**Background**

Chip makers and failure laboratories need to shock one packaged chip between deep cold and heat while it runs in its test socket. A chamber also shocks the board around it. We want a contact thermal shock tester: a bench cabinet feeding a hand-placed head that touches only the chip.

**Goals**

- Contact face from -100 to +250 °C, and from 25 to 125 °C in under 90 s.
- Contact force of 40 to 100 N on a 20 × 20 mm package whose top lies 0 to 3 mm below the socket plate's top.
- The operator attaches the head with one hand and releases it with under 30 N of finger force.
- At least 1.8 m of free reach from cabinet to head.
- No frost at the chip.
- The user can convert the head to smaller packages without opening any sealed system.

**Constraints**

- Socket plate: 85.6 mm wide, 5 mm thick, with 13 mm free below its two long edges. Two 4 mm holes, 66 mm apart and with 5 mm free below them, lie on the centre line parallel to those edges.
- Free space around the head: 120 mm across those edges, 100 mm along them.
- Supplies: 230 V, 10 A through an IEC 60320 C14 inlet; dry nitrogen at 2 bar in 6 mm tube, at most 5 L/min. Data by RJ45.
- Bench space, without the hose: 550 wide, 750 deep, 400 mm high. The front is 482.6 mm wide (IEC 60297) to match neighbouring instruments; rack mounting isn't needed.
- Mass under 60 kg.
- Indoor use, IP20, with an emergency stop that cuts heating and cooling.
- Parts under pressure bear three times the highest cut-out pressure.
- 120 a year. This is a premium instrument: performance comes before cost, but tooling must suit the volume.

## Design

**What the brief demands**

1. **Thermal load.** The copper that changes temperature must be small. Evaporator block, lid and tip come to about 0.55 kg, or 0.55 × 385 = 212 J/K. Heating by 100 K takes 21 kJ, so 280 W needs about 75 s before losses.

2. **Mechanical load.** The package height varies by 3 mm, yet the force must stay between 40 and 100 N. Soft springs must set it, not the operator's hand.

**Reaching -100 °C from a wall socket**

3. **One compressor, three refrigerants.** Liquid nitrogen would need about 212 × 350 / 199,000 = 0.37 kg for each full shock, and the site supplies only gas. A cascade with two compressors adds 11.6 kg and saves about 2.7 kg: two exchangers and both separators. That turns 53 kg into about 62 kg, over the limit. I choose an autocascade with R134a, R23 and R14.

4. **Two separations.** Three plate exchangers stand in a foamed box. After each of the first two, a copper separator drops out liquid, which a 0.5 mm capillary throttles into the return stream to condense the remaining vapour. The last condensate feeds the head. Expected evaporation is near -110 °C.

5. **Warm starts.** A warm charge is all gas. An unloader opens at 21 bar into a 1.2 L stainless tank, and a capillary bleeds the gas back to suction. I estimate a peak of 22 bar; the cut-out is at 26 bar.

6. **Heating against stored cold.** For hot set points a solenoid valve shuts the feed and the compressor empties the head. The exchangers stay cold for the next shock.

**Carrying cold through a flexible hose**

7. **Supply inside return.** Two lines side by side, each with 13.4 mm of insulation, would be about 66 mm wide. With the capillary inside the 11.2 mm return hose, the insulation is 38 mm across and the sleeve 44 mm. With aerogel at 0.016 W/mK, heat gain is 2π × 0.016 × 120 / ln(38/11.2), about 10 W a metre.

8. **Leads wound round the insulation.** Seven turns keep bends from stretching them. A steel anchor in the cold box takes hose pull off the brazed pipes.

**A head whose force doesn't depend on the hand**

9. **Floating core.** A rigid head would turn height errors into force. Here housing, face plate and latches form a shell that slides 5 mm on four 6 mm rods. Four springs of 0.92 N/mm, preloaded by 16 mm, give 59 N. The latched tip is pushed back 0.8 to 3.8 mm, so the springs give 62 to 73 N.

10. **Latches.** Two pins enter the plate before the tip lands. Hooks with 30° lead-ins ride over its edges and overlap them by 3.3 mm. The head can go 0.5 mm past its latched place, so the hooks can swing in. At full opening each hook ledge moves 4.2 mm.

11. **Hot and cold block.** The evaporator is copper, with a maze 3 mm wide and 12 mm deep between four 70 W, 24 V cartridge heaters. Two PEEK pads carry the contact load; where they bear on the block they see 78 N / 125 mm² = 0.6 MPa. At 250 °C they leak about 1 W. Felt and a PEEK liner surround the block.

12. **Changeable tip.** The gold-plated copper tip is screwed on from the front. Four screws free the face plate and four the tip; the refrigerant stays sealed. Dry gas flows out round the tip behind a sponge gasket.

**A cabinet that breathes and opens**

13. **Air path.** A fan draws air in through the rear panel and condenser, then pushes it over the compressor and out through floor and cover. The rear slots open 230 cm²; at an estimated 350 m³/h that is 4.2 m/s.

14. **Structure.** A 2.5 mm galvanised steel base carries the cabinet's contents. The 1.2 mm steel cover drops between the panels. The 4 mm aluminium front carries screen, stop, hose collar and handles.

15. **Safety chain.** Emergency stop, both pressure switches and a 280 °C thermal fuse lie in series with one contactor coil. That contactor feeds compressor, fan and heaters. With the compressor off, refrigerant already under pressure would still flow to the head, so a second contact on the stop breaks the coil circuit of the feed valve, which is shut at rest.

**Making 120 a year without dedicated moulds**

- Sheet parts: laser and press brake, with one bend radius per part, corner reliefs and clinch nuts.
- Pipes: copper, CNC bent, most at twice their diameter, with straight ends for 8 mm brazed sockets.
- Vessels: sawn tube with turned caps.
- Evaporator and lid: milled copper, furnace brazed, nickel plated.
- Housing, carrier, posts and latches: milled 6061, anodised; inside corners suit the cutter.
- Face plate and liner: milled PEEK. Pads: turned PEEK.
- Bought: compressor, exchangers, oil separator, drier, valves, pressure switches, fan, return hose, heaters, sensors, screen and controls.

**Order of assembly**

1. Press nuts and studs into the base; fit the feet.
2. Braze separators, exchangers and links; fit them in the cold box and bolt it down.
3. Braze the capillary into the evaporator, draw the return hose over it, thread on blanket and carrier, then braze the manifold.
4. Fit heaters, sensors, felt and liner. Wind on insulation and leads; thread on cuff, sleeve and front panel.
5. Join the hose to the cold module and anchor it. Slide on the shell; add springs, posts, tip and face plate.
6. Fit tank, oil separator, compressor, condenser and pipes. Braze, pressure test, evacuate, charge by weight, then foam the box.
7. Fit and wire the controls; test earth and insulation; calibrate; close the cover.

**Check against the brief**

| Target | Verdict |
|---|---|
| -100 to +250 °C | To be tested; the estimated reserve at -100 °C is only 15 W |
| 25 to 125 °C under 90 s | 75 s calculated without losses; to be tested |
| 40 to 100 N | To be tested: the springs give 62 to 73 N, or 54 to 81 N with the core's weight for or against them, but the hose also hangs on the core |
| Release under 30 N | Met by calculation: (21 × 12 + 42 × 0.2 × 37.5 + 42 × 3.3) / 60 = 12 N |
| One-handed attachment | To be tested; the push exceeds 75 N |
| Reach 1.8 m | Met: 2.14 m |
| No frost | To be tested |
| Package change | Met for the head: eight screws; tips and face plates for smaller packages have still to be drawn |
| Socket plate and room below it | Met: hooks reach 11 mm down of 13 mm free, pins 4 mm of 5 mm |
| Head space 120 × 100 mm | Met: 105 × 86 mm with latches open |
| 230 V, 10 A | 1,100 / 230 = 4.8 A running; starting current to be tested |
| Nitrogen 5 L/min | Met: 3 L/min orifice |
| C14, 6 mm tube, RJ45 | Met: all three are on the rear panel |
| Bench space, 482.6 mm front | Met: 483 × 648 × 345 mm, within 550 × 750 × 400 mm |
| Under 60 kg | Met: 53 kg |
| IP20 | Met: vents 5 mm wide; floor corners leave about 7 mm; the limit is 12.5 mm |
| Emergency stop | Met for the power to heaters and compressor, by one contactor, and for the feed valve's coil, by the stop's second contact; how long the liquid already past that valve still cools the head has to be tested |
| Three times 26 bar | Tank 7.8 × 43 / 2 = 168 MPa, separator 47 MPa, both below tensile strength (about 500 MPa for stainless 304, 200 MPa for annealed copper); evaporator, joints and bought parts to be tested |
| 120 a year, cost | Processes suit the volume; not costed |

**Trade-offs I accept**

- PEEK works at its continuous temperature limit at 250 °C. How far the loaded pads creep there is open, and has to be measured before release.
- Any leak upsets the blend, so it costs a whole new charge. R23 and R14 also have very high warming potential. Whether the law allows them in this product stays open until the buyer names the countries of sale.
- The two return links are bent alike but are separate parts, because only the colder one receives a capillary. Drilled alike, the warmer one would have an unused 1.7 mm hole, and its plug would be one more braze that can leak.
- The condenser needs brushing every few months.

design.py (build123d, millimetres) builds the pieces and their assembly, and ends with product, the parts list, where each made piece names the folder of its shop programs. Its other words: bodies: what moves as one, the first standing still; joins: how the copies of a body hold; joints: a tree, each at 0 in the pose drawn; stops: copies that meet at the end of a range; springs: their two ends; order: each copy with the way it comes from, and how far; show: about six seconds of the product at work; yearly: how many are made in a year; spec: the ratings, loads, sizes and flows of such a product; harnesses: wires and cables with their ends, holds and runs, cut to length; fills: oil, gas, sand, potting or vacuum in a vessel, not drawn. Part 1 of 3:

FILE: design.py
"""Direct-contact thermal shock tester, -100 to +250 C: an autocascade in a bench cabinet feeds a heated head through a hose."""
import math
from itertools import accumulate

from build123d import *


X, Y, Z = Vector(1, 0, 0), Vector(0, 1, 0), Vector(0, 0, 1)  # rearward, to the operator's left, up
UP, DOWN = (Align.CENTER, Align.CENTER, Align.MIN), (Align.CENTER, Align.CENTER, Align.MAX)
BOTH = (-1, 1)
CLEAR, SINK = {3: 3.4, 4: 4.5, 5: 5.5, 6: 6.6}, {3: 6.8, 4: 9}  # clearance holes and countersinks
CLINCH = {4: (5.4, 7.9), 5: (6.4, 8.7)}  # shank and body of a clinch nut
PITCH, RUN_OUT = {3: 0.5, 4: 0.7, 5: 0.8, 6: 1}, 2  # a blind hole is drilled so many pitches past its thread
THREAD = {3: 7.5, 4: 9, 5: 11}  # depth of blind threads
BRAZE = 0.1  # a socket over its pipe


def four(x, y):
    return [(i * x, j * y) for i in BOTH for j in BOTH]


def at(point, axis=Z, x_dir=None):
    return Plane(point, x_dir=x_dir, z_dir=axis).location


# ---- Cabinet
PANEL_W, PANEL_T = 482.6, 4  # IEC 60297 width
WIDTH, DEPTH, HEIGHT, FOOT_H = 440, 590, 330, 15
BASE_T, THICK, THIN = 2.5, 2, 1.2  # steel sheet
FLOOR, MID, TOP, BACK = FOOT_H + BASE_T, FOOT_H + HEIGHT / 2, FOOT_H + HEIGHT, DEPTH - THICK
BASE_W, BASE_SIDE, BASE_RIM, BASE_END_W, COVER_LIP, RELIEF = 437, 35, 42, 370, 30, 6
COVER_L = BACK - 0.4  # it drops freely between the panels
VENT, VENT_RINGS, SPOKE, SLOT = (365, 155), (12, 22, 32, 42, 52), 5, 5
HANDLE_Y, HANDLE_PITCH, HANDLE_REACH, HANDLE_D = 230, 80, 31, 8
SCREEN_Z, BEZEL, SCREEN_CUT, GLASS, GLASS_RISE, SCREEN_BACK = 207, (188, 128, 7), (177, 117), (142, 82), 9, 36
STOP_Y, STOP_Z, STOP_HOLE, STOP_TRAVEL = -56, 73, 22.3, 5  # IEC 60947-5-1 hole
GUARD_D, GUARD_H, GUARD_T = 49, 34, 1
COLLAR_D, COLLAR_H, EDGE = 56, 5, 1.5
COLLAR_M, COLLAR_L, COLLAR_NECK, COLLAR_RELIEF = 50, 16, 47.6, 3.5
FEET = [(x, s * 195, FOOT_H) for x in (26, BACK - 26) for s in BOTH]
FRONT_SCREWS = [(-PANEL_T, y, MID + z) for y, z in four(200, HEIGHT / 2 - 18)]
PANEL_STUDS = [(-PANEL_T, y, 31) for y in (-150, 150)]

# ---- Head, in its own frame: z runs from the flange's face toward the hose, y is up
HEAD_X, HEAD_Y, HEAD, HEAD_R = 230, -356, 86, 5
IN_HEAD = at((HEAD_X, HEAD_Y, HEAD / 2), X, Y)
FACE, FACE_T, FLANGE_T, FLANGE_EDGE, RETAINER_T, HOUSING_L = 80, 12, 6, 1, 4, 50
HOUSING_Z = FLANGE_T + RETAINER_T
HOUSING_END = HOUSING_Z + HOUSING_L
GROOVE_X, GROOVE_W, CUTTER_R = 32.5, 34, 4.5
CAVITY, CAVITY_R, PLAY, TRAVEL, CARRIER_T, ARM, TONGUE = 60, 7.5, 0.3, 5, 6, 13, 1.5
CUFF_Z = HOUSING_END - TONGUE - TRAVEL
CARRIER_Z = CUFF_Z - CARRIER_T
LINER, LINER_L, LINER_FLOOR, LINER_ROOM, LINER_R, RIB = CAVITY - 1, 47, 2, 54, 16, 4
LINER_SCREWS, NOZZLE, GAS_HOLES, GAS_HOLE_D = four(25, 25), (-5.5, 17.5), four(20.5, 20.5), 3
BLOCK, BLOCK_L, LID_T, INSERT_M, JACKET_T, BLANKET_T = 40, 30, 6, 5, 10, 6
LID_Z, RIB_TOP = CARRIER_Z - LINER_L + LINER_FLOOR + PLAY, LINER_FLOOR + PLAY + LID_T
BLOCK_Z = LID_Z + LID_T
BLOCK_END = BLOCK_Z + BLOCK_L
PADS, PAD_D, PAD_L, PAD_PEG, PAD_TIGHT, PAD_ROOT, PAD_NOSE = [(0, s * 14.5) for s in BOTH], 10, CARRIER_Z - BLOCK_END, 4, 4.08, 5, 2.5
TIP, TIP_PROUD, TIP_BASE, TIP_BASE_T = 20, 4.3, 34, 5
TIP_L, TIP_ROOM = LID_Z + FACE_T + TIP_PROUD, (46, 6.5)
MAZE_W, MAZE_PITCH, MAZE_DEPTH = 3, 4.5, 12
MAZE = [(i * MAZE_PITCH, j * MAZE_PITCH) for i, j in ((0, 0), (0, -3), (1, -3), (1, -1), (2, -1), (2, 0), (1, 0))]  # one half
PLENUM_D, PLENUM_L, SOCKET = 9, 13, 8
RETURN_HOLES, RETURN_DEPTH = [(s * MAZE_PITCH, 0) for s in BOTH], BLOCK_L - SOCKET - 1.5
HEATER_D, HEATER_BORE, HEATER_AT, HEATER_PROUD, SENSOR_D, SENSOR_L, FUSE_D, WELL = 6, 6.03, 13.5, 2, 3, 50, 4, 16
HEATERS, TIP_SENSOR, WALL_SENSOR, FUSE = four(HEATER_AT, HEATER_AT), (6.5, 6.5), (-HEATER_AT, 0), (HEATER_AT, 0)
TIP_WELL, WARMER = SENSOR_L - BLOCK_L - LID_T + PLAY, (12, 8, 3)
GRUB_Z = 21  # set screws on heaters, sensors and fuse: the way out, the point that each bears on, the start of its thread
GRUBS = [(out, Vector(*p, GRUB_Z) + out * d / 2, Vector(*p, GRUB_Z) + out * (BLOCK / 2 - HEATER_AT))
         for p, d, out in [*[(p, HEATER_D, X * (p[0] / HEATER_AT)) for p in HEATERS], (TIP_SENSOR, SENSOR_D, Y), (WALL_SENSOR, SENSOR_D, -X), (FUSE, FUSE_D, X)]]
POST_W, POST_H, POST_L = 18, 25, 40
ROD_AT, ROD_D, ROD_TIGHT, ROD_L, ROD_Z = HEAD / 2 - POST_W / 2, 6, 5.98, 60, 8
RODS, POST_SCREW, POST_GRIP, POST_BORE = four(ROD_AT, ROD_AT), (0, -10.5), 33, 8.8
BUSH_D, BUSH_SEAT, BUSH_BORE, BUSH_L, BUSH_EDGE = 8.05, 8, 6.15, 10, 0.3  # the bore closes a little as it is pressed in
POSTS, POST_HOLES, POST_SINK = [Location((x, y), 0 if y > 0 else 180) for x, y in RODS], four(ROD_AT, ROD_AT + POST_SCREW[1]), 7.6
LOAD_SPRING = {"wire": 0.9, "outer": 8.2, "active_coils": 16, "free_length": 56, "fitted_length": 40}  # four give 59 to 78 N
POST_SEAT = CUFF_Z + LOAD_SPRING["fitted_length"] - HOUSING_END
SOCKET_PLATE = (85.6, 5)  # the maker's plate on the test socket: width, thickness
PINS, PIN_D, PIN_TIGHT, PIN_ROOT, PIN_L, PIN_CONE = [(0, s * 33) for s in BOTH], 4, 4.06, 10, 9, 4
GASKET_D, GASKET_W, GASKET_T, GASKET_GROOVE = 46, 3.2, 3, (3, 1.7)
LATCH_W, LATCH_T, LATCH_TAIL, HOOK, HOOK_L, EAR = 28, 4, 66, 3.5, 10.5, 4
RAMP, RAMP_ANGLE = 5.5, 30  # leads the plate in from 2 aside
PIVOT_X, PIVOT_Z, PIVOT_D = HEAD / 2 - HOOK, 20, 3  # over the hook's edge: the load holds the latch shut, and the hook rises only 0.15 as it opens
OVERTRAVEL = 0.5  # the head is pushed so far past its latched place, and the hooks swing in under the plate
LATCH_NOSE = PIVOT_Z + FACE_T + SOCKET_PLATE[1] + OVERTRAVEL + HOOK_L
LUG_X, LUG_T, LUG_W, LUG_TAIL, SPRING_ARM, SPRING_SEATS = -2, 7, 16, 18, 12, (-3.5, 5)
LUG_HEEL, LUG_SCREWS = 1.3, [(-0.5, s * 4.5) for s in BOTH]  # the screws stand outboard, against a hard squeeze
PIVOT_TIGHT, PIVOT_FREE, FORK, SPRING_HOLE, LUG_HOLES = PIVOT_D - 0.02, PIVOT_D + 0.03, LUG_W + 0.3, 6.6, four(PIVOT_X + LUG_SCREWS[1][0], LUG_SCREWS[1][1])
LUG_FACE = LUG_X + LUG_T / 2
LATCH_OPEN = math.degrees(math.asin(HOOK / math.hypot(LUG_TAIL, LUG_FACE)) - math.atan2(LUG_FACE, LUG_TAIL))
LATCH_SPRING = {"wire": 0.8, "outer": 6, "active_coils": 4, "free_length": 10.5, "fitted_length": SPRING_SEATS[1] - SPRING_SEATS[0]}
CUFF_D, CUFF_BORE, CUFF_L, CUFF_FLANGE, CUFF_T, CUFF_STEP = 46, 43, 36, 59, 5, 4
CUFF_SCREWS = [(26.2 * i, 26.2 * j) for i, j in ((1, 0), (0, 1), (-1, 0), (0, -1))]
FACE_SCREWS, FACE_SINK, FLANGE_SCREWS = four(27, 33), (6, 5.5), four(16, 36.5)

# ---- Hose
HOSE_D, HOSE_Y, HOSE_Z = 44, 155, 90
HOSE_CORNERS = [(-120, HOSE_Y, HOSE_Z), (-120, 440, HOSE_Z), (712, 440, 60), (712, HEAD_Y, HEAD / 2)]
HOSE_RADII, HOSE_SEAT = [110, 165, 190, 190], HOSE_D + 0.2
RETURN_HOSE, LAGGING_D, SLEEVE_BORE, SLEEVE_END = (11.2, 6.2), 38, 41, CUFF_Z + CUFF_L  # 10 W a metre at -100 C, the sleeve 8 K under the room
SPIGOT_BORE, SPIGOT_L, BARB_D, BARB_L, SPIGOT_FLANGE, CLIP_W = LAGGING_D + 0.4, 16, 41.8, 4, (48, 3), 7
LEAD_R, LEAD_ROOM, LEAD_TURNS = 16, 8, 7  # the leads are wound round the insulation, so that no bend stretches them

# ---- Refrigeration
LIQUID, SUCTION, COIL_TUBE, CAPILLARY = (6, 4.4), (10, 8), (8, 6), (1.6, 0.5)  # outside and bore; at 18 bar the capillaries together pass the compressor's 3 g/s
BOX_X, BOX_Y, BOX_TOP, BOX_LIP = (55, 480), (72, 208), 312, 18
LID_Y, LID_TABS, TAB_W = BOX_Y[0] - 2 * THIN, [sum(BOX_X) / 2 + i * 140 for i in (-1, 0, 1)], 20
PLATES, PORT_X, PORT_RISE, STUB, SPACER = (76, 206, 30), 21, 172, 15, 30
PORT_Y = BOX_Y[1] - THIN - SPACER - PLATES[2] - STUB
PIPE_Y, PORT_TOP = PORT_Y - 32, HOSE_Z + PORT_RISE
STAGE = 120
EXCHANGERS = [420 - i * STAGE for i in range(3)]  # warm to cold; high pressure falls in the front ports, the return rises in the rear ones
STAGES = EXCHANGERS[:2]
SEPARATOR, SEPARATOR_L, DRAIN, FEED, VAPOUR = (35, 30), 105, 15, 50, 80  # the tube, and the heights of its ports
SEPARATOR_PORTS = [(DRAIN, CAPILLARY), (FEED, LIQUID), (VAPOUR, LIQUID)]
TANK, TANK_SEAT, TANK_L, TANK_PORT, TANK_AT, TANK_INLET = (90, 85), 86, 225, 130, (535, 150), (-27, 0)  # the ends are bored to take the caps
CAP_T, CAP_PLUG, FOOT_T, CAP_THREAD = 4, 8, 10, 12
SEPARATOR_Y, SEPARATOR_Z = PORT_Y + 27.5, HOSE_Z + 11
INJECT_RISE = SEPARATOR_Z + DRAIN - HOSE_Z
LINK_SLOPE = STAGE / PORT_RISE
COIL_L, COIL_TURNS, COIL_R = STAGE / 2 - PORT_X + INJECT_RISE * LINK_SLOPE, 14, 12
ANCHOR_T, ANCHOR_W, ANCHOR_PITCH, POUR_HOLE = 3, 30, 70, 25
ANCHOR_X = BOX_X[0] + THIN + SPACER + ANCHOR_T
MANIFOLD_X, MANIFOLD_D, MANIFOLD_L, MANIFOLD_PORT, MANIFOLD_BORE, MANIFOLD_NECK = 81, 20, 28, 18, 23, 16
SOLENOID_AT, SOLENOID_PORT, STEM_D, COIL, BOX_GROMMET = Vector(105, HOSE_Y, 235), HOSE_Y - PORT_Y, 12, (30, 26), Vector(BOX_X[0], 105, HOSE_Z)
FIN_T, FIN_PITCH, FINS, FIN_W, TUBE_PITCH, TUBES = 0.2, 2.5, 80, 44, 30, 8
FIN_HOLE, EXPANDED = 8.15, (8.25, 6.3)  # the tubes slide through the collars and the tube plates, and are then expanded into them
PACK_L, PACK_H = (FINS - 1) * FIN_PITCH + FIN_T, TUBES * TUBE_PITCH
PACK_X, PACK_Y, PACK_Z, DUCT_L, DUCT_LIP = BACK - 25, -34, 217, 66, 20
TUBE_Z = [(i - (TUBES - 1) / 2) * TUBE_PITCH for i in range(TUBES)]
TUBE_MOUTH = PACK_Y - PACK_L / 2 - 14
HAIRPIN_LEG = PACK_Y + PACK_L / 2 + 3 - TUBE_MOUTH
FAN, FAN_T, FAN_BORE, FAN_PITCH, GUARD_WIRE = 200, 60, 190, 170, 1.6
FAN_X = BACK - DUCT_L - THIN
POT, POT_AT, POT_FEET, MOUNT_H = (205, 160, 180), Vector(335, -25, FLOOR), four(86, 64), 22
POT_STUBS = {"suction": (Vector(-15, -95, 135), SUCTION), "discharge": (Vector(25, -95, 135), LIQUID)}
POT_SWITCH, POT_BOX = Vector(-55, -95, 150), Vector(-50, -95, 75)
FLARE_D, FLARE_SEAT, SWITCH_TOP = 11.11, 38, 74
OIL_AT, OIL_SHELL, OIL_L, OIL_LINE = Vector(425, -138, FLOOR), (64, 61), 170, (3, 1.8)
OIL_STUBS = {"in": (Vector(0, -40, 145), LIQUID, -Y), "out": (Vector(0, -40, 100), LIQUID, -Y), "oil": (Vector(0, -40, 55), OIL_LINE, -Y),
             "gauge": (Vector(-15, 0, OIL_L + 10), LIQUID, Z), "unloader": (Vector(15, 0, OIL_L + 10), LIQUID, Z)}
UNLOADER_L, UNLOADER_CREST, CLIP_H = 65, 328, 25
WARM_Y = OIL_AT.Y - (SEPARATOR_Y - PIPE_Y)
DRIER_AT, DRIER_L, SUCTION_X = Vector(492, -40, 90), 130, 507
PIPE_CLIPS = [at((SUCTION_X, 40, FLOOR), Z, Y), at((455, WARM_Y, FLOOR), Z, X)]

# ---- Controls
WALL_X, WALL_Y, WALL_TOP, WALL_LIP = 205, (-213, 68), 335, 22
RAIL_Y, RAIL_L, RAIL_H, RAIL_Z = 62, 250, 7.5, (248, 100)
GROMMETS, GROMMET_D = [(WALL_X, -180, 40), (WALL_X, 45, 163)], 22
MODULES = {"Stop": (6, 44, 25), "Analogue": (45, 100, 70), "PLC": (90, 100, 70), "Supply": (85, 125, 128), "Terminals": (13 * 5.2, 48, 42), "Fuses": (25, 58, 66),
           "Relay": (22.5, 85, 80), "Control": (18, 85, 68), "Contactor": (45, 58, 73), "Starter": (18, 85, 68), "Breaker": (36, 85, 68)}  # wide, high, deep
ROWS = [["Stop", "Analogue", "PLC", "Supply", "Stop"], ["Stop", "Terminals", "Fuses", "Relay", "Control", "Contactor", "Starter", "Breaker", "Stop"]]
ON_RAIL = [(name, Vector(WALL_X - RAIL_H, RAIL_Y - 4 - end + MODULES[name][0] / 2, z))
           for row, z in zip(ROWS, RAIL_Z) for name, end in zip(row, accumulate(MODULES[n][0] for n in row))]
INLET_AT, INLET_CUT, DATA_AT, DATA_CUT, GAS_AT, GAS_M = Vector(DEPTH, -120, 68), (47.5, 27.5), Vector(DEPTH, -30, 68), (15, 19.5), Vector(DEPTH, 55, 68), 12

# ---- Screwed joints of the sheet work, M4 into clinch nuts: places of the heads, the way out, the grip
BOLTED = {
    "box": ([(x, y, FOOT_H) for x in (BOX_X[0] + 25, BOX_X[1] - 25) for y in (BOX_Y[0] + 20, BOX_Y[1] - 25)], -Z, BASE_T + THIN),
    "wall": ([(WALL_X + 14, y, FOOT_H) for y in (-190, -125, -25)], -Z, BASE_T + THICK),
    "rails": ([(WALL_X - 1, y, z) for z in RAIL_Z for y in (RAIL_Y - 25, RAIL_Y - RAIL_L + 25)], -X, 1 + THICK),
    "lid": ([(x, BOX_Y[0] + 10, BOX_TOP + THIN) for x in (BOX_X[0] + 25, sum(BOX_X) / 2, BOX_X[1] - 25)], Z, 2 * THIN),
    **{key: ([(x + s * (THIN + 0.1), BOX_Y[0] + 10, z) for z in (135, upper)], X * s, 2 * THIN + 0.1) for key, x, s, upper in zip(("lid front", "lid rear"), BOX_X, BOTH, (280, 235))},
    "shroud": ([(FAN_X, PACK_Y + y, PACK_Z + z) for y, z in four(PACK_L / 2 + 12, 105)], -X, 2 * THIN),
    "duct": ([(DEPTH, PACK_Y + y, PACK_Z + z) for y, z in four(PACK_L / 2 + 12, 105)], X, THICK + THIN),
    "rear": ([(DEPTH, y, z) for _, y, z in PANEL_STUDS], X, BASE_T + THICK),
    "cover": ([(DEPTH, y, z) for _, y, z in FRONT_SCREWS], X, DEPTH - COVER_L + THIN),
}
FAN_SCREWS = [(FAN_X, PACK_Y + y, PACK_Z + z) for y, z in four(FAN_PITCH / 2, FAN_PITCH / 2)]
SPACERS = [(x, BOX_Y[1], HOSE_Z + PORT_RISE / 2 + s * 60) for x in EXCHANGERS for s in BOTH]
ANCHORS = [Vector(BOX_X[0], HOSE_Y, HOSE_Z + s * ANCHOR_PITCH / 2) for s in BOTH]
POT_STUDS = [(POT_AT.X + x, POT_AT.Y + y, FOOT_H) for x, y in POT_FEET]
VESSEL_SCREWS = [(OIL_AT.X, OIL_AT.Y, FOOT_H), (*TANK_AT, FOOT_H), *[clip.position - Z * BASE_T for clip in PIPE_CLIPS]]
EARTHS = [at((560, -70, FLOOR)), at((BACK, -172, 100), -X), at((COVER_L - THIN, -203, 62), -X, Z)]  # studs in base, rear panel and cover
BONDS = [at((BASE_T, y, z), X) for _, y, z in PANEL_STUDS]  # these earth the front panel to the bare base
SERRATED, LUG_SEAT, TAB_T, TAB_TIP = 0.5, 3.7, 0.8, Vector(8, 0, 12)
TIES = {  # adhesive tie mounts: sheet, place, way up from it, way of the bundle
    **{f"mid{i}": ("Partition-1", (WALL_X, y, 165), -X, Y) for i, y in enumerate((-62, -108, -165))}, "riser": ("Partition-1", (WALL_X, -199, 112), -X, Z),
    **{f"low{i}": ("Base-1", (145, y, FLOOR), Z, Y) for i, y in enumerate((-5, -70, -140))}, "front": ("Base-1", (85, -85, FLOOR), Z, Y),
    **{f"side{i}": ("Base-1", (x, -203, FLOOR), Z, X) for i, x in enumerate((255, 395, 495))},
    **{f"rear{i}": ("Base-1", (530, y, FLOOR), Z, Y) for i, y in enumerate((-160, -20))}, "hose": ("Cold box-1", (BOX_X[0], 105, 150), -X, Z),
    "high": ("Rear panel-1", (BACK, -172, 245), -X, Z),  # from here the earth lead lets the cover lift clear
    **{f"box{i}": ("Cold box lid-1", (x, LID_Y, z), -Y, X) for i, (x, z) in enumerate(((115, 160), (265, 160), (405, 160), (450, 68)))},
    "top": ("Cold box lid-1", (SOLENOID_AT.X, LID_Y, 280), -Y, Z),
}


# ---- Features that many pieces share
def holes(points, d, depth=None, z=0):
    """Holes down from height z; through, if no depth is given."""
    with Locations(*[(p[0], p[1], z) for p in map(tuple, points)]):
        Cylinder(d / 2, depth or 400, align=DOWN if depth else Align.CENTER, mode=Mode.SUBTRACT)


def drilled(point, d, depth, z=0):
    add(Pos(*point, z) * turned((0, 0), (0, -depth - 0.3 * d), (d, -depth), (d, 0)), mode=Mode.SUBTRACT)


def tapped(points, d, depth, z=0, axis=Z):
    with Locations(*[at((x, y, z), axis) for x, y in points]):
        Cylinder(d / 2, depth, align=DOWN, mode=Mode.SUBTRACT)
        drilled((0, 0), d - PITCH[d], depth + RUN_OUT * PITCH[d])


def pierce(points, axis, d, reach=6):
    with Locations(*[at(p, axis) for p in points]):
        Cylinder(d / 2, 2 * reach, mode=Mode.SUBTRACT)


def slots(plane, across, along, length=50):
    with BuildSketch(plane) as field:
        with GridLocations(length + 6, 9, across, along):
            SlotOverall(length, SLOT)
    extrude(field.sketch, amount=BASE_T, both=True, mode=Mode.SUBTRACT)


def fold(plane, t, corners, start, end):
    """Sheet bent at a radius of t; the corners lie on its outside and run counterclockwise."""
    with BuildSketch(plane.offset(start)) as section:
        with BuildLine():
            Polyline(corners)
            offset(amount=t, side=Side.LEFT)
        make_face()
        for corner in corners[1:-1]:
            fillet(section.vertices().sort_by_distance(corner)[1], t)
            fillet(section.vertices().sort_by_distance(corner)[0], 2 * t)
    extrude(section.sketch, amount=end - start, dir=plane.z_dir)


def turned(*profile):
    with BuildPart() as part:
        with BuildSketch(Plane.XZ):
            Polygon(*[(d / 2, z) for d, z in profile], align=None)
        revolve(axis=Axis.Z)
    return part.part


def ring(outside, bore, length):
    return turned((bore, 0), (outside, 0), (outside, length), (bore, length))


def tube(path, size, tapping=()):
    """tapping: (point of the centre line, way out, tube) of each hole for a thin branch."""
    with BuildPart() as swept:
        with BuildSketch(Plane(path @ 0, z_dir=path % 0)):
            Circle(size[0] / 2)
            if size[1]:
                Circle(size[1] / 2, mode=Mode.SUBTRACT)
        sweep(path=path)
        for point, out, (d, _) in tapping:
            pierce([Vector(point) + out * size[0] / 2], out, d + BRAZE, 2)
    part = swept.part
    part.centre_line, part.stock, part.tapping = path, size, tapping
    return part


def pipe(size, *corners, radius=None, tapping=()):
    with BuildLine() as line:
        FilletPolyline(corners, radius=radius or 2 * size[0])
    return tube(line.wire(), size, tapping)


def jumper(size, y, start, *via, end, **more):
    """A pipe between two sockets that open toward -y; its middle lies in the plane y."""
    start, end = Vector(start), Vector(end)
    return pipe(size, start, *[(x, y, z) for x, z in [(start.X, start.Z), *via, (end.X, end.Z)]], end, **more)


def hairpin(size, leg):
    with BuildLine() as path:
        first = Line((0, 0, 0), (0, leg, 0))
        turn = TangentArc(first @ 1, (0, leg, TUBE_PITCH), tangent=Y)
        Line(turn @ 1, (0, 0, TUBE_PITCH))
    return tube(path.wire(), size)


def hose_line(start, end):
    with BuildLine() as line:
        FilletPolyline((start, HOSE_Y, HOSE_Z), *HOSE_CORNERS, (HEAD_X + end, HEAD_Y, HEAD / 2), radius=HOSE_RADII)
    return line.wire()


def along_hose(size, start, end):
    return tube(hose_line(start, end), size)


def lead_helix(each_turn=12):
    """The leads' way from the cold box to the head."""
    line, count = hose_line(BOX_X[0] + 3, SLEEVE_END - 2), each_turn * LEAD_TURNS
    places = [(line @ (i / count), line % (i / count)) for i in range(count + 1)]
    return [p + (Z.cross(way).normalized() * LEAD_R).rotate(Axis((0, 0, 0), way), 360 * i / each_turn) for i, (p, way) in enumerate(places)]


# ---- Cabinet
def make_base():
    with BuildPart() as base:
        fold(Plane.YZ, BASE_T, [(-BASE_W / 2, BASE_SIDE), (-BASE_W / 2, FOOT_H), (BASE_W / 2, FOOT_H), (BASE_W / 2, BASE_SIDE)], RELIEF + 2, BACK - RELIEF - 2)
        fold(Plane.XZ, BASE_T, [(0, BASE_RIM), (0, FOOT_H), (BACK, FOOT_H), (BACK, BASE_RIM)], -BASE_END_W / 2, BASE_END_W / 2)
        pierce(FEET, Z, CLINCH[5][0])
        pierce(BOLTED["box"][0] + BOLTED["wall"][0], Z, CLEAR[4])
        pierce(POT_STUDS, Z, 6)
        pierce([EARTHS[0].position], Z, 4)
        pierce(VESSEL_SCREWS, Z, CLEAR[6])
        pierce(PANEL_STUDS, X, CLEAR[4], 8)
        with Locations(*[(x, LID_Y - PLAY + BASE_T / 2, FLOOR) for x in LID_TABS]):
            Box(TAB_W + 2, BASE_T, BASE_T, align=DOWN, mode=Mode.SUBTRACT)
        pierce(BOLTED["rear"][0], X, CLINCH[4][0])
        slots(Plane((POT_AT.X, -60, FLOOR)), 2, 25, 60)  # warm air leaves under the compressor
        slots(Plane((85, -125, FLOOR)), 1, 14)
    return base.part


def make_cover():
    side, lip = WIDTH / 2, WIDTH / 2 - COVER_LIP
    with BuildPart() as cover:
        fold(Plane.YZ, THIN, [(side, FOOT_H), (side, TOP), (-side, TOP), (-side, FOOT_H)], RELIEF / 2, COVER_L - RELIEF / 2)
        with Locations((COVER_L / 2, 0, TOP)):
            Box(COVER_L, WIDTH - RELIEF, THIN, align=DOWN)
        fold(Plane.XY, THIN, [(0, -lip), (0, -side), (COVER_L, -side), (COVER_L, -lip)], FOOT_H, TOP - RELIEF)  # lips for the panels
        fold(Plane.XY, THIN, [(COVER_L, lip), (COVER_L, side), (0, side), (0, lip)], FOOT_H, TOP - RELIEF)
        pierce(FRONT_SCREWS + BOLTED["cover"][0], X, CLINCH[4][0])
        pierce([EARTHS[2].position], X, 4)
        with BuildSketch(Plane.XZ.offset(side)):
            with Locations(VENT):
                for r in reversed(VENT_RINGS):
                    Circle(r + SLOT / 2)
                    Circle(r - SLOT / 2, mode=Mode.SUBTRACT)
                for angle in (0, 90):
                    Rectangle(3 * VENT_RINGS[-1], SPOKE, rotation=angle, mode=Mode.SUBTRACT)
        extrude(amount=-THIN, mode=Mode.SUBTRACT)
        slots(Plane((525, side, MID), X, Y), 1, 29, 70)
    return cover.part


def make_front_panel():
    with BuildPart() as panel:
        with BuildSketch(Plane.YZ):
            with Locations((0, MID)):
                RectangleRounded(PANEL_W, HEIGHT, 1.5)
            with Locations((0, SCREEN_Z)):
                Rectangle(*SCREEN_CUT, mode=Mode.SUBTRACT)
        extrude(amount=-PANEL_T)
        pierce([(0, HOSE_Y, HOSE_Z)], X, COLLAR_M + 0.4)
        pierce([(0, STOP_Y, STOP_Z)], X, STOP_HOLE)
        pierce([(0, y, MID + z) for y, z in four(HANDLE_Y, HANDLE_PITCH / 2)], X, CLEAR[5])
        pierce(PANEL_STUDS, X, 4)
        with Locations(*[at(p, -X) for p in FRONT_SCREWS]):
            CounterSinkHole(CLEAR[4] / 2, SINK[4] / 2, PANEL_T, 90)
    return panel.part


def make_rear_panel():
    with BuildPart() as panel:
        with BuildSketch(Plane.YZ.offset(BACK)):
            with Locations((0, MID)):
                RectangleRounded(WIDTH, HEIGHT, 2 * THIN)
            for p, cut in ((INLET_AT, INLET_CUT), (DATA_AT, DATA_CUT)):
                with Locations((p.Y, p.Z)):
                    Rectangle(*cut, mode=Mode.SUBTRACT)
        extrude(amount=THICK)
        pierce([GAS_AT], X, GAS_M + 0.4)
        pierce([EARTHS[1].position], X, 4)
        pierce(BOLTED["duct"][0] + BOLTED["rear"][0] + BOLTED["cover"][0], X, CLEAR[4])
        slots(Plane((BACK, PACK_Y, PACK_Z), Y, X), 3, 26, 60)  # the condenser's air inlet
    return panel.part


def make_handle():
    feet = [(s * HANDLE_PITCH / 2, 0, 0) for s in BOTH]
    rod = pipe((HANDLE_D, 0), feet[0], *[(x, 0, HANDLE_REACH) for x, _, _ in feet], feet[1], radius=1.5 * HANDLE_D)
    with BuildPart() as handle:
        add(rod)
        pierce(feet, Z, 5, THREAD[5])
    part = handle.part
    part.centre_line, part.stock, part.tapping = rod.centre_line, rod.stock, ()
    return part


def make_collar():
    return turned((HOSE_SEAT, -COLLAR_L), (COLLAR_M - 2, -COLLAR_L), (COLLAR_M, 1 - COLLAR_L), (COLLAR_M, -COLLAR_RELIEF), (COLLAR_NECK, -COLLAR_RELIEF),
                  (COLLAR_NECK, 0), (COLLAR_D, 0), (COLLAR_D, COLLAR_H - EDGE), (COLLAR_D - 2 * EDGE, COLLAR_H), (HOSE_SEAT, COLLAR_H))


def make_partition():
    (right, left), lip = WALL_Y, WALL_X + WALL_LIP
    with BuildPart() as wall:
        fold(Plane.XY, THICK, [(lip, left), (WALL_X, left), (WALL_X, right), (lip, right)], FLOOR + RELIEF, WALL_TOP)
        fold(Plane.XZ, THICK, [(WALL_X, WALL_TOP), (WALL_X, FLOOR), (lip, FLOOR)], RELIEF - left, -right - RELIEF)
        pierce(BOLTED["wall"][0], Z, CLINCH[4][0])
        pierce(BOLTED["rails"][0], X, CLINCH[4][0])
        pierce(GROMMETS, X, GROMMET_D)
    return wall.part


# ---- Cold box
FEED_Z = PORT_TOP - 55


def make_cold_box():
    (front, rear), (mouth, back) = BOX_X, BOX_Y
    edge = 2 * THIN + 0.3
    with BuildPart() as box:
        fold(Plane.XY, THIN, [(rear, mouth), (rear, back), (front, back), (front, mouth)], FLOOR + edge, BOX_TOP - edge)
        fold(Plane.YZ, THIN, [(mouth, FLOOR), (back, FLOOR), (back, BOX_TOP), (mouth, BOX_TOP)], front + edge, rear - edge)
        pierce(BOLTED["box"][0] + BOLTED["lid"][0], Z, CLINCH[4][0])
        pierce(SPACERS, Y, CLEAR[6])
        pierce(ANCHORS, X, CLEAR[6])
        pierce(BOLTED["lid front"][0] + BOLTED["lid rear"][0], X, CLINCH[4][0])
        pierce([(x, PIPE_Y + 15, BOX_TOP) for x in EXCHANGERS], Z, POUR_HOLE)  # the foam rises freely to these
        pierce([(SOLENOID_AT.X, HOSE_Y, BOX_TOP)], Z, STEM_D + 0.4)
        pierce([(front, HOSE_Y, HOSE_Z)], X, BARB_D + 0.2)
        pierce([BOX_GROMMET], X, GROMMET_D)
        with BuildSketch(Plane.YZ.offset(rear)):  # notches for the suction and feed pipes
            for z, size in ((PORT_TOP, SUCTION), (FEED_Z, LIQUID)):
                SlotCenterPoint((mouth, z), (PIPE_Y, z), size[0] + 4)
        extrude(amount=-THIN, mode=Mode.SUBTRACT)
    return box.part


def make_cold_box_lid():
    front, rear, face, lip = BOX_X[0] - THIN - 0.1, BOX_X[1] + THIN + 0.1, LID_Y, BOX_Y[0] + BOX_LIP
    with BuildPart() as lid:
        fold(Plane.XY, THIN, [(front, lip), (front, face), (rear, face), (rear, lip)], FLOOR + 0.5, BOX_TOP - 2)
        fold(Plane.YZ, THIN, [(lip, BOX_TOP + THIN), (face, BOX_TOP + THIN), (face, FLOOR + 0.5)], BOX_X[0] + 2, BOX_X[1] - 2)
        with Locations(*[(x, face + THIN / 2, FLOOR + 0.5) for x in LID_TABS]):  # they drop into slots in the base
            Box(TAB_W, THIN, BASE_T + 0.5, align=DOWN)
        pierce(BOLTED["lid"][0], Z, CLEAR[4])
        pierce(BOLTED["lid front"][0] + BOLTED["lid rear"][0], X, CLEAR[4])
    return lid.part


def shell(size, length, ports):
    with BuildPart() as vessel:
        add(ring(*size, length))
        for z, (d, _) in ports:
            pierce([(0, -size[0] / 2, z)], Y, d + BRAZE)
    return vessel.part


def cap(outside, seat, head=CAP_T):
    """The end of a vessel: its plug points to -z."""
    plug = seat - BRAZE
    return turned((0, -CAP_PLUG), (plug - 1, -CAP_PLUG), (plug, 0.5 - CAP_PLUG), (plug, 0), (outside - 1, 0), (outside - 1, head - 0.5), (outside - 2, head), (0, head))


def make_separator_shell():
    return shell(SEPARATOR, SEPARATOR_L, SEPARATOR_PORTS)


def make_separator_cap():
    return cap(*SEPARATOR)


def make_tank_shell():
    with BuildPart() as tank:
        add(shell(TANK, TANK_L, [(TANK_PORT, CAPILLARY)]))
        pierce([(0, 0, 0), (0, 0, TANK_L)], Z, TANK_SEAT, CAP_PLUG + 1)
    return tank.part


def make_tank_top():
    with BuildPart() as top:
        add(cap(TANK[0], TANK_SEAT))
        holes([(0, 0), TANK_INLET], LIQUID[0] + BRAZE)
    return top.part


def make_tank_foot():
    with BuildPart() as foot:
        add(cap(TANK[0], TANK_SEAT, FOOT_T))
        tapped([(0, 0)], 6, CAP_THREAD, FOOT_T)
    return foot.part


def separator_port(height, foot=Vector(-STAGE / 2, SEPARATOR_Y, SEPARATOR_Z)):
    return foot + (0, SOCKET - SEPARATOR[0] / 2, height)


def make_separator_inlet():  # x = 0 is the middle of the stage's exchanger
    return jumper(LIQUID, PIPE_Y, (-PORT_X, PORT_Y + SOCKET, HOSE_Z), end=separator_port(FEED))


def make_vapour_pipe():
    return jumper(LIQUID, PIPE_Y, separator_port(VAPOUR), end=(-STAGE - PORT_X, PORT_Y + SOCKET, PORT_TOP))


INJECTION = [((PORT_X - INJECT_RISE * LINK_SLOPE, PIPE_Y, HOSE_Z + INJECT_RISE), Y, CAPILLARY)]


def make_return_link(tapping=INJECTION):
    return jumper(SUCTION, PIPE_Y, (PORT_X, PORT_Y + SOCKET, HOSE_Z), end=(PORT_X - STAGE, PORT_Y + SOCKET, PORT_TOP), tapping=tapping)


def make_warm_link():  # bent alike, but no capillary enters it
    return make_return_link(())


def make_return_loop():  # its crest keeps injected liquid out of the hose
    crest = 85
    return jumper(SUCTION, PIPE_Y, (PORT_X, PORT_Y + SOCKET, HOSE_Z), (PORT_X - crest * LINK_SLOPE, HOSE_Z + crest),
                  end=(MANIFOLD_X + MANIFOLD_PORT - EXCHANGERS[2], HOSE_Y - SUCTION[0] / 2, HOSE_Z), tapping=INJECTION)


def make_stage_capillary():  # from a separator's drain into the return stream
    reach = separator_port(DRAIN).Y - PIPE_Y
    coil = 27
    with BuildLine() as path:
        Line((0, 0, 0), (0, -coil, 0))
        add(Edge.make_helix(COIL_L / COIL_TURNS, COIL_L, COIL_R).moved(at((0, -coil, COIL_R), -X, -Z)))
        Line((-COIL_L, -coil, 0), (-COIL_L, -reach, 0))
    return tube(path.wire(), CAPILLARY)


def make_manifold():  # the supply capillary is brazed in its nose, the return leaves sideways, the anchor forks its neck
    neck, nose = MANIFOLD_X - ANCHOR_X, LIQUID[1] - BRAZE
    with BuildPart() as manifold:
        add(turned((0, 0), (0, -MANIFOLD_L - SOCKET), (nose, -MANIFOLD_L - SOCKET), (nose, -MANIFOLD_L), (MANIFOLD_D, -MANIFOLD_L), (MANIFOLD_D, neck),
                   (MANIFOLD_NECK, neck), (MANIFOLD_NECK, neck + ANCHOR_T + PLAY), (MANIFOLD_D, neck + ANCHOR_T + PLAY), (MANIFOLD_D, 0)))
        drilled((0, 0), SUCTION[0] + BRAZE, MANIFOLD_BORE)
        holes([(0, 0)], CAPILLARY[0] + BRAZE)
        pierce([(MANIFOLD_D / 2, 0, -MANIFOLD_PORT)], X, SUCTION[0] + BRAZE, MANIFOLD_D / 2)
    return manifold.part


def make_hose_anchor():  # takes a pull on the hose off the pipework
    with BuildPart() as anchor:
        with BuildSketch():
            RectangleRounded(ANCHOR_PITCH + 18, ANCHOR_W, 5)
            SlotCenterPoint((0, ANCHOR_W / 2), (0, 0), MANIFOLD_NECK + PLAY, mode=Mode.SUBTRACT)
        extrude(amount=ANCHOR_T)
        holes([(s * ANCHOR_PITCH / 2, 0) for s in BOTH], CLEAR[6])
    return anchor.part


def spigot(z):
    """The barbed end that the hose's sleeve is clipped on."""
    barb = z + SPIGOT_L - BARB_L
    return (SLEEVE_BORE, z), (SLEEVE_BORE, barb), (BARB_D, barb), (SLEEVE_BORE - 0.6, z + SPIGOT_L), (SPIGOT_BORE, z + SPIGOT_L)


def make_hose_spigot():  # its flange lies inside the box, where the foam seals the hose's end
    d, t = SPIGOT_FLANGE
    return turned((SPIGOT_BORE, -t), (d, -t), (d, 0), *spigot(0))


def make_valve_inlet():
    return jumper(LIQUID, PIPE_Y + 14, (EXCHANGERS[2] - PORT_X, PORT_Y + SOCKET, HOSE_Z), end=SOLENOID_AT - Y * (SOLENOID_PORT - SOCKET))


def make_valve_outlet():
    start, end = SOLENOID_AT - Z * (SOLENOID_PORT - SOCKET), Vector(MANIFOLD_X + MANIFOLD_L, HOSE_Y, HOSE_Z)
    corner = end + X * 27
    return pipe(LIQUID, start, start - Z * 25, corner + Z * 65, corner, end)


def make_supply_capillary():  # both ends stand 6 past their brazes; it is cut straight and takes the hose's curve
    return along_hose(CAPILLARY, MANIFOLD_X + MANIFOLD_L + SOCKET + 6, BLOCK_Z + MAZE_DEPTH - 6)


# ---- Condenser and warm pipes
def make_fin_pack():
    with BuildPart() as pack:
        with Locations(*[(0, 0, i * FIN_PITCH) for i in range(FINS)]):
            Box(FIN_W, PACK_H, FIN_T, align=UP)
        with Locations(*[(0, z) for z in TUBE_Z]):
            Cylinder(FIN_HOLE / 2 + FIN_T, PACK_L, align=UP)
            Cylinder(FIN_HOLE / 2, PACK_L, align=UP, mode=Mode.SUBTRACT)
    return pack.part


def make_hairpin():  # as expanded; the mandrel stops short of the bend
    blank = hairpin(COIL_TUBE, HAIRPIN_LEG)
    with BuildPart() as expanded:
        add(blank)
        with Locations(*[at(Z * z, Y) for z in (0, TUBE_PITCH)]):
            Cylinder(EXPANDED[0] / 2, HAIRPIN_LEG - 1, align=UP)
            Cylinder(EXPANDED[1] / 2, HAIRPIN_LEG - 1, align=UP, mode=Mode.SUBTRACT)
    return expanded.part


def make_return_bend():
    return hairpin(LIQUID, 2 * SOCKET)


def make_tube_plate():
    front, rear = BACK - DUCT_L - PACK_X, BACK - PACK_X
    with BuildPart() as plate:
        fold(Plane.XY, THIN, [(front, DUCT_LIP), (front, 0), (rear, 0), (rear, DUCT_LIP)], -PACK_H / 2, PACK_H / 2)
        pierce([(0, 0, z) for z in TUBE_Z], Y, FIN_HOLE)
        pierce([Vector(p) - (PACK_X, PACK_Y + PACK_L / 2, PACK_Z) for p in BOLTED["shroud"][0] + BOLTED["duct"][0] if p[1] > PACK_Y], X, CLINCH[4][0])
    return plate.part


def make_shroud():
    top, bottom = (PACK_Z + s * (PACK_H / 2 + 2 * THIN + 0.6) for s in (1, -1))
    with BuildPart() as shroud:
        fold(Plane.XZ, THIN, [(BACK - 1, top), (FAN_X, top), (FAN_X, bottom), (BACK - 1, bottom)], -PACK_Y - PACK_L / 2 - DUCT_LIP, PACK_L / 2 + DUCT_LIP - PACK_Y)
        pierce([(FAN_X, PACK_Y, PACK_Z)], X, FAN_BORE)
        pierce(BOLTED["shroud"][0], X, CLEAR[4])
        pierce(FAN_SCREWS, X, CLINCH[4][0])
    return shroud.part


def pot_port(name):
    return POT_AT + POT_STUBS[name][0] + Y * SOCKET


def oil_port(name):
    mouth, _, out = OIL_STUBS[name]
    return OIL_AT + mouth - out * SOCKET


def make_discharge_pipe():  # its loop takes up the compressor's shaking
    start, end, crest = pot_port("discharge"), oil_port("in"), 250
    return jumper(LIQUID, WARM_Y, start, (start.X, crest), (end.X, crest), end=end)


def make_hot_gas_pipe():
    return jumper(LIQUID, WARM_Y, oil_port("out"), end=(PACK_X, TUBE_MOUTH + SOCKET, PACK_Z + TUBE_Z[-1]))


def make_liquid_pipe():
    return jumper(LIQUID, WARM_Y, (PACK_X, TUBE_MOUTH + SOCKET, PACK_Z + TUBE_Z[0]), end=DRIER_AT - Y * (DRIER_L / 2 - SOCKET))


def make_feed_pipe():
    x = EXCHANGERS[0] - PORT_X
    return jumper(LIQUID, PIPE_Y, (x, PORT_Y + SOCKET, PORT_TOP), (x, FEED_Z), (DRIER_AT.X, FEED_Z), end=DRIER_AT + Y * (DRIER_L / 2 - SOCKET))


TANK_FOOT = Vector(*TANK_AT, FLOOR + FOOT_T)
TANK_TAP, OIL_TAP = Vector(SUCTION_X, PIPE_Y, TANK_FOOT.Z + TANK_PORT), Vector(OIL_AT.X - 40, WARM_Y, FLOOR + CLIP_H)


def make_suction_pipe():
    x, low, end = EXCHANGERS[0] + PORT_X, OIL_TAP.Z, pot_port("suction")
    return pipe(SUCTION, (x, PORT_Y + SOCKET, PORT_TOP), (x, PIPE_Y, PORT_TOP), (SUCTION_X, PIPE_Y, PORT_TOP), (SUCTION_X, PIPE_Y, low), (SUCTION_X, WARM_Y, low),
                (end.X, WARM_Y, low), (end.X, WARM_Y, end.Z), end, tapping=[(TANK_TAP, -Y, CAPILLARY), (OIL_TAP, -Y, OIL_LINE)])


def make_tank_capillary():
    return jumper(CAPILLARY, PIPE_Y - 10, (TANK_AT[0], TANK_AT[1] - TANK[0] / 2 + SOCKET, TANK_TAP.Z), end=TANK_TAP)


def make_oil_pipe():
    start = oil_port("oil")
    return jumper(OIL_LINE, WARM_Y - 14, start, (OIL_TAP.X, start.Z), end=OIL_TAP - Y)


def make_unloader_pipe():
    ends = oil_port("unloader") + Z * UNLOADER_L, TANK_FOOT + (*TANK_INLET, TANK_L + CAP_T - SOCKET)
    return pipe(LIQUID, ends[0], *[(p.X, p.Y, UNLOADER_CREST) for p in ends], ends[1])


# ---- Head
def head_section():
    with BuildSketch() as section:
        RectangleRounded(HEAD, HEAD, HEAD_R)
        with GridLocations(2 * GROOVE_X + 30, 0, 2, 1):
            RectangleRounded(30, GROOVE_W, CUTTER_R, mode=Mode.SUBTRACT)
        RectangleRounded(CAVITY, CAVITY, CAVITY_R, mode=Mode.SUBTRACT)
    return section.sketch


def square(size, corner, height, z=0, mode=Mode.ADD):
    with BuildSketch(Plane.XY.offset(z)) as outline:
        RectangleRounded(size, size, corner)
    extrude(outline.sketch, amount=height, mode=mode)


def carrier_outline():
    with BuildSketch() as outline:
        Rectangle(CAVITY, 2 * ROD_AT)
        with GridLocations(0, 2 * ROD_AT, 1, 2):
            Rectangle(2 * ROD_AT + ARM, ARM)
        fillet(outline.vertices(), CUTTER_R)
    return outline.sketch


def make_housing():
    with BuildPart() as housing:
        extrude(head_section(), amount=HOUSING_L)
        extrude(Pos(Z * HOUSING_L) * carrier_outline(), amount=CARRIER_Z - HOUSING_END, mode=Mode.SUBTRACT)
        holes(RODS, BUSH_SEAT)
        tapped(FLANGE_SCREWS, 4, THREAD[4], axis=-Z)
        tapped(POST_HOLES, 4, THREAD[4], HOUSING_L)
    return housing.part


def make_carrier():  # the core's back: rods, liner and cuff are fixed to it, and the springs bear on its arms
    with BuildPart() as carrier:
        with BuildSketch():
            offset(carrier_outline(), -PLAY)
        extrude(amount=CARRIER_T)
        with BuildSketch() as window:  # heaters, sensors and fuse come out through it
            Rectangle(2 * HEATER_AT, 18)
            with GridLocations(2 * HEATER_AT, 0, 2, 1):
                Rectangle(9, 2 * HEATER_AT + 9)
            fillet(window.vertices(), 3.5)
        extrude(amount=CARRIER_T, mode=Mode.SUBTRACT)
        holes(RODS, ROD_TIGHT)
        holes(PADS, PAD_PEG)
        holes([NOZZLE], GAS_HOLE_D)
        holes(CUFF_SCREWS, 3)
        with Locations(*[(*p, CARRIER_T) for p in LINER_SCREWS]):
            CounterSinkHole(CLEAR[3] / 2, SINK[3] / 2, CARRIER_T, 90)
    return carrier.part


def make_thrust_pad():
    return turned((0, -PAD_L - PAD_NOSE), (PAD_PEG, -PAD_L - PAD_NOSE), (PAD_PEG, -PAD_L), (PAD_D, -PAD_L), (PAD_D, 0), (PAD_TIGHT, 0),
                  (PAD_TIGHT, PAD_ROOT - 0.5), (PAD_TIGHT - 1, PAD_ROOT), (0, PAD_ROOT))


def make_retainer():
    with BuildPart() as retainer:
        extrude(head_section(), amount=RETAINER_T)
        holes(RODS, ROD_D + 1)
        holes(FLANGE_SCREWS, CLEAR[4])
    return retainer.part


def make_flange():
    with BuildPart() as flange:
        square(HEAD, HEAD_R, FLANGE_T)
        chamfer(flange.edges().group_by(Axis.Z)[-1], FLANGE_EDGE)
        square(CAVITY, CAVITY_R, FLANGE_T, mode=Mode.SUBTRACT)
        holes(FACE_SCREWS, 3)
        holes(LUG_HOLES, CLEAR[3])
        with Locations(*[at(p, -Z) for p in FLANGE_SCREWS]):
            CounterSinkHole(CLEAR[4] / 2, SINK[4] / 2, FLANGE_T, 90)
    return flange.part


def make_face_plate():  # comes off from the front, and is changed with the tip to suit the package; dry gas leaves round the tip
    with BuildPart() as plate:
        with BuildSketch():
            RectangleRounded(FACE, FACE, HEAD_R + 2)
            with GridLocations(2 * GROOVE_X + 30, 0, 2, 1):
                RectangleRounded(30, GROOVE_W, CUTTER_R, mode=Mode.SUBTRACT)
            RectangleRounded(TIP + 2, TIP + 2, 3, mode=Mode.SUBTRACT)
        extrude(amount=-FACE_T)
        square(TIP_ROOM[0], 3, -TIP_ROOM[1], mode=Mode.SUBTRACT)
        add(Pos(-Z * FACE_T) * ring(GASKET_D + GASKET_GROOVE[0], GASKET_D - GASKET_GROOVE[0], GASKET_GROOVE[1]), mode=Mode.SUBTRACT)
        holes(PINS, PIN_D)
        with Locations(*[at((*p, -FACE_T), -Z) for p in FACE_SCREWS]):
            CounterBoreHole(CLEAR[3] / 2, FACE_SINK[0] / 2, FACE_SINK[1])
    return plate.part


def make_guide_pin():  # enters the socket plate before the tip meets the chip
    return turned((0, -PIN_ROOT), (PIN_TIGHT - 1, -PIN_ROOT), (PIN_TIGHT, 0.5 - PIN_ROOT), (PIN_TIGHT, 0), (PIN_D - 0.1, 0), (PIN_D - 0.1, PIN_L - PIN_CONE), (1, PIN_L), (0, PIN_L))


def make_face_gasket():  # pressed into its groove; squeezed 27 %, by about 10 N, when latched
    return ring(GASKET_D + GASKET_W, GASKET_D - GASKET_W, GASKET_T)


def make_post():  # holds a load spring; its tongue keys it in the housing and stops the carrier
    with BuildPart() as post:
        with BuildSketch():
            with Locations((0, HEAD / 2 - POST_H / 2 - ROD_AT)):
                RectangleRounded(POST_W, POST_H, HEAD_R)
        extrude(amount=POST_L)
        square(ARM - 0.2, CUTTER_R, -TONGUE)
        holes([(0, 0)], POST_BORE, POST_SEAT + TONGUE, POST_SEAT)
        with Locations((*POST_SCREW, POST_L)):
            CounterBoreHole(CLEAR[4] / 2, POST_SINK / 2, POST_L - POST_GRIP)
    return post.part


def make_bush():
    return turned((BUSH_BORE, 0), (BUSH_D, 0), (BUSH_D, BUSH_L - BUSH_EDGE), (BUSH_D - 2 * BUSH_EDGE, BUSH_L), (BUSH_BORE, BUSH_L))


def make_latch():  # origin on the pivot, x outward
    outer, ramp = HOOK + LATCH_T, RAMP / math.tan(math.radians(RAMP_ANGLE))
    with BuildPart() as latch:
        with BuildSketch(Plane.XZ):
            Polygon((outer, -LATCH_NOSE), (outer, LATCH_TAIL), (HOOK, LATCH_TAIL), (HOOK, EAR), (-LUG_T / 2, EAR), (-LUG_T / 2, -EAR), (HOOK, -EAR),
                    (HOOK, HOOK_L - LATCH_NOSE), (0, HOOK_L - LATCH_NOSE), (0, ramp - LATCH_NOSE), (RAMP, -LATCH_NOSE), align=None)
        extrude(amount=LATCH_W / 2, both=True)
        Box(2 * HOOK, FORK, 2 * EAR, mode=Mode.SUBTRACT)
        pierce([(0, 0, 0)], Y, PIVOT_FREE, LATCH_W)
        pierce([(0, 0, SPRING_ARM)], X, SPRING_HOLE, SPRING_SEATS[1])
    return latch.part


def make_latch_lug():
    foot = FLANGE_T - PIVOT_Z
    with BuildPart() as lug:
        with Locations((LUG_X, 0, foot)):
            Box(LUG_T, LUG_W, LUG_TAIL - foot, align=UP)
        with Locations((LUG_X + LUG_HEEL, 0, foot)):
            Box(LUG_T, LUG_W, EAR - foot, align=UP)
        tapped(LUG_SCREWS, 3, THREAD[3], foot, -Z)
        pierce([(0, 0, 0)], Y, PIVOT_TIGHT, LUG_W)
        pierce([(LUG_FACE, 0, SPRING_ARM)], X, SPRING_HOLE, LUG_FACE - SPRING_SEATS[0])
    return lug.part


def make_liner():  # a cup round the insulation; four low ribs centre the evaporator
    with BuildPart() as liner:
        square(LINER, CAVITY_R - 0.5, LINER_L)
        square(LINER_ROOM, LINER_R, LINER_L, RIB_TOP, Mode.SUBTRACT)
        with BuildSketch(Plane.XY.offset(LINER_FLOOR)) as room:
            RectangleRounded(LINER_ROOM, LINER_ROOM, LINER_R)
            with PolarLocations(LINER_ROOM / 2, 4):
                Rectangle(LINER_ROOM - BLOCK - PLAY, RIB, mode=Mode.SUBTRACT)
            fillet(room.vertices().group_by(lambda v: round(math.hypot(v.X, v.Y), 2))[1], 6.5)
        extrude(amount=RIB_TOP, mode=Mode.SUBTRACT)
        square(TIP_BASE + 2, 6.2, LINER_FLOOR, mode=Mode.SUBTRACT)
        holes(GAS_HOLES, GAS_HOLE_D)
        tapped(LINER_SCREWS, 3, THREAD[3], LINER_L)
    return liner.part


def make_jacket_ring():  # aerogel felt round the evaporator; the purge gas passes its corners
    with BuildPart() as jacket:
        square(LINER_ROOM, LINER_R + 4, JACKET_T)
        square(BLOCK, HEAD_R, JACKET_T, mode=Mode.SUBTRACT)
    return jacket.part


def make_blanket():  # the same felt behind it
    with BuildPart() as blanket:
        square(LINER_ROOM, LINER_R + 4, BLANKET_T)
        with BuildSketch():  # for the hose and the tip's sensor
            SlotCenterPoint((2, 2), (4, 4), RETURN_HOSE[0])
        extrude(amount=BLANKET_T, mode=Mode.SUBTRACT)
        holes(PADS, PAD_D)
        holes(HEATERS, HEATER_D + 1)
        holes([WALL_SENSOR, FUSE], FUSE_D + 1)
    return blanket.part


def make_evaporator():  # liquid enters mid-maze, boils along both halves and leaves by two holes into the plenum
    with BuildPart() as block:
        square(BLOCK, HEAD_R, BLOCK_L)
        with BuildSketch():
            for a, b in zip(MAZE, MAZE[1:]):
                SlotCenterPoint((Vector(a) + b) / 2, b, MAZE_W)
            mirror(about=Plane.YZ)
        extrude(amount=MAZE_DEPTH, mode=Mode.SUBTRACT)
        holes(RETURN_HOLES, MAZE_W, RETURN_DEPTH, RETURN_DEPTH)
        holes([MAZE[0]], CAPILLARY[0] + BRAZE)
        holes([MAZE[0]], SUCTION[0] + BRAZE, SOCKET, BLOCK_L)
        drilled(MAZE[0], PLENUM_D, PLENUM_L, BLOCK_L)  # the drill's cone leads the capillary in
        holes(HEATERS, HEATER_BORE)
        holes([TIP_SENSOR], SENSOR_D + 0.1)
        holes([WALL_SENSOR], SENSOR_D + 0.1, WELL, BLOCK_L)
        holes([FUSE], FUSE_D + 0.1, WELL, BLOCK_L)
        holes(PADS, CLEAR[4], PAD_NOSE + 0.5, BLOCK_L)
        with Locations(at((TIP_SENSOR[0], BLOCK / 2, GRUB_Z), Y)):
            drilled((0, 0), CLEAR[3], HEATER_AT - TIP_SENSOR[1])
        for out, _, mouth in GRUBS:
            tapped([(mouth.X, mouth.Y)], 3, THREAD[3], GRUB_Z, out)
    return block.part


def make_evaporator_lid():
    with BuildPart() as lid:
        square(BLOCK, HEAD_R, LID_T)
        holes(HEATERS, INSERT_M)
        holes([TIP_SENSOR], CLEAR[3])
    return lid.part

def make_tip():  # for a 20 x 20 package
    with BuildPart() as tip:
        square(TIP_BASE, 4, -TIP_BASE_T)
        square(TIP, 2, -TIP_L)
        holes(HEATERS, CLEAR[3])
        holes([TIP_SENSOR], SENSOR_D + 0.1, TIP_WELL)
    return tip.part


def make_cuff():  # covers the splices of the leads; unscrewed, it slides back with the sleeve
    with BuildPart() as cuff:
        add(turned((CUFF_BORE, 0), (CUFF_FLANGE, 0), (CUFF_FLANGE, CUFF_T), (CUFF_D, CUFF_T), (CUFF_D, CUFF_L), *spigot(CUFF_L), (SPIGOT_BORE, CUFF_L), (CUFF_BORE, CUFF_L - CUFF_STEP)))
        holes(CUFF_SCREWS, CLEAR[3])
    return cuff.part


def spring(size):
    return ring(size["outer"], size["outer"] - 2 * size["wire"], size["fitted_length"])


def make_load_spring():
    return spring(LOAD_SPRING)


def make_latch_spring():
    return spring(LATCH_SPRING)


# ---- Bought parts
def hexagon(flats, height, z=0, mode=Mode.ADD):
    with BuildSketch(Plane.XY.offset(z)) as outline:
        RegularPolygon(flats / 2, 6, major_radius=False)
    extrude(outline.sketch, amount=height, mode=mode)
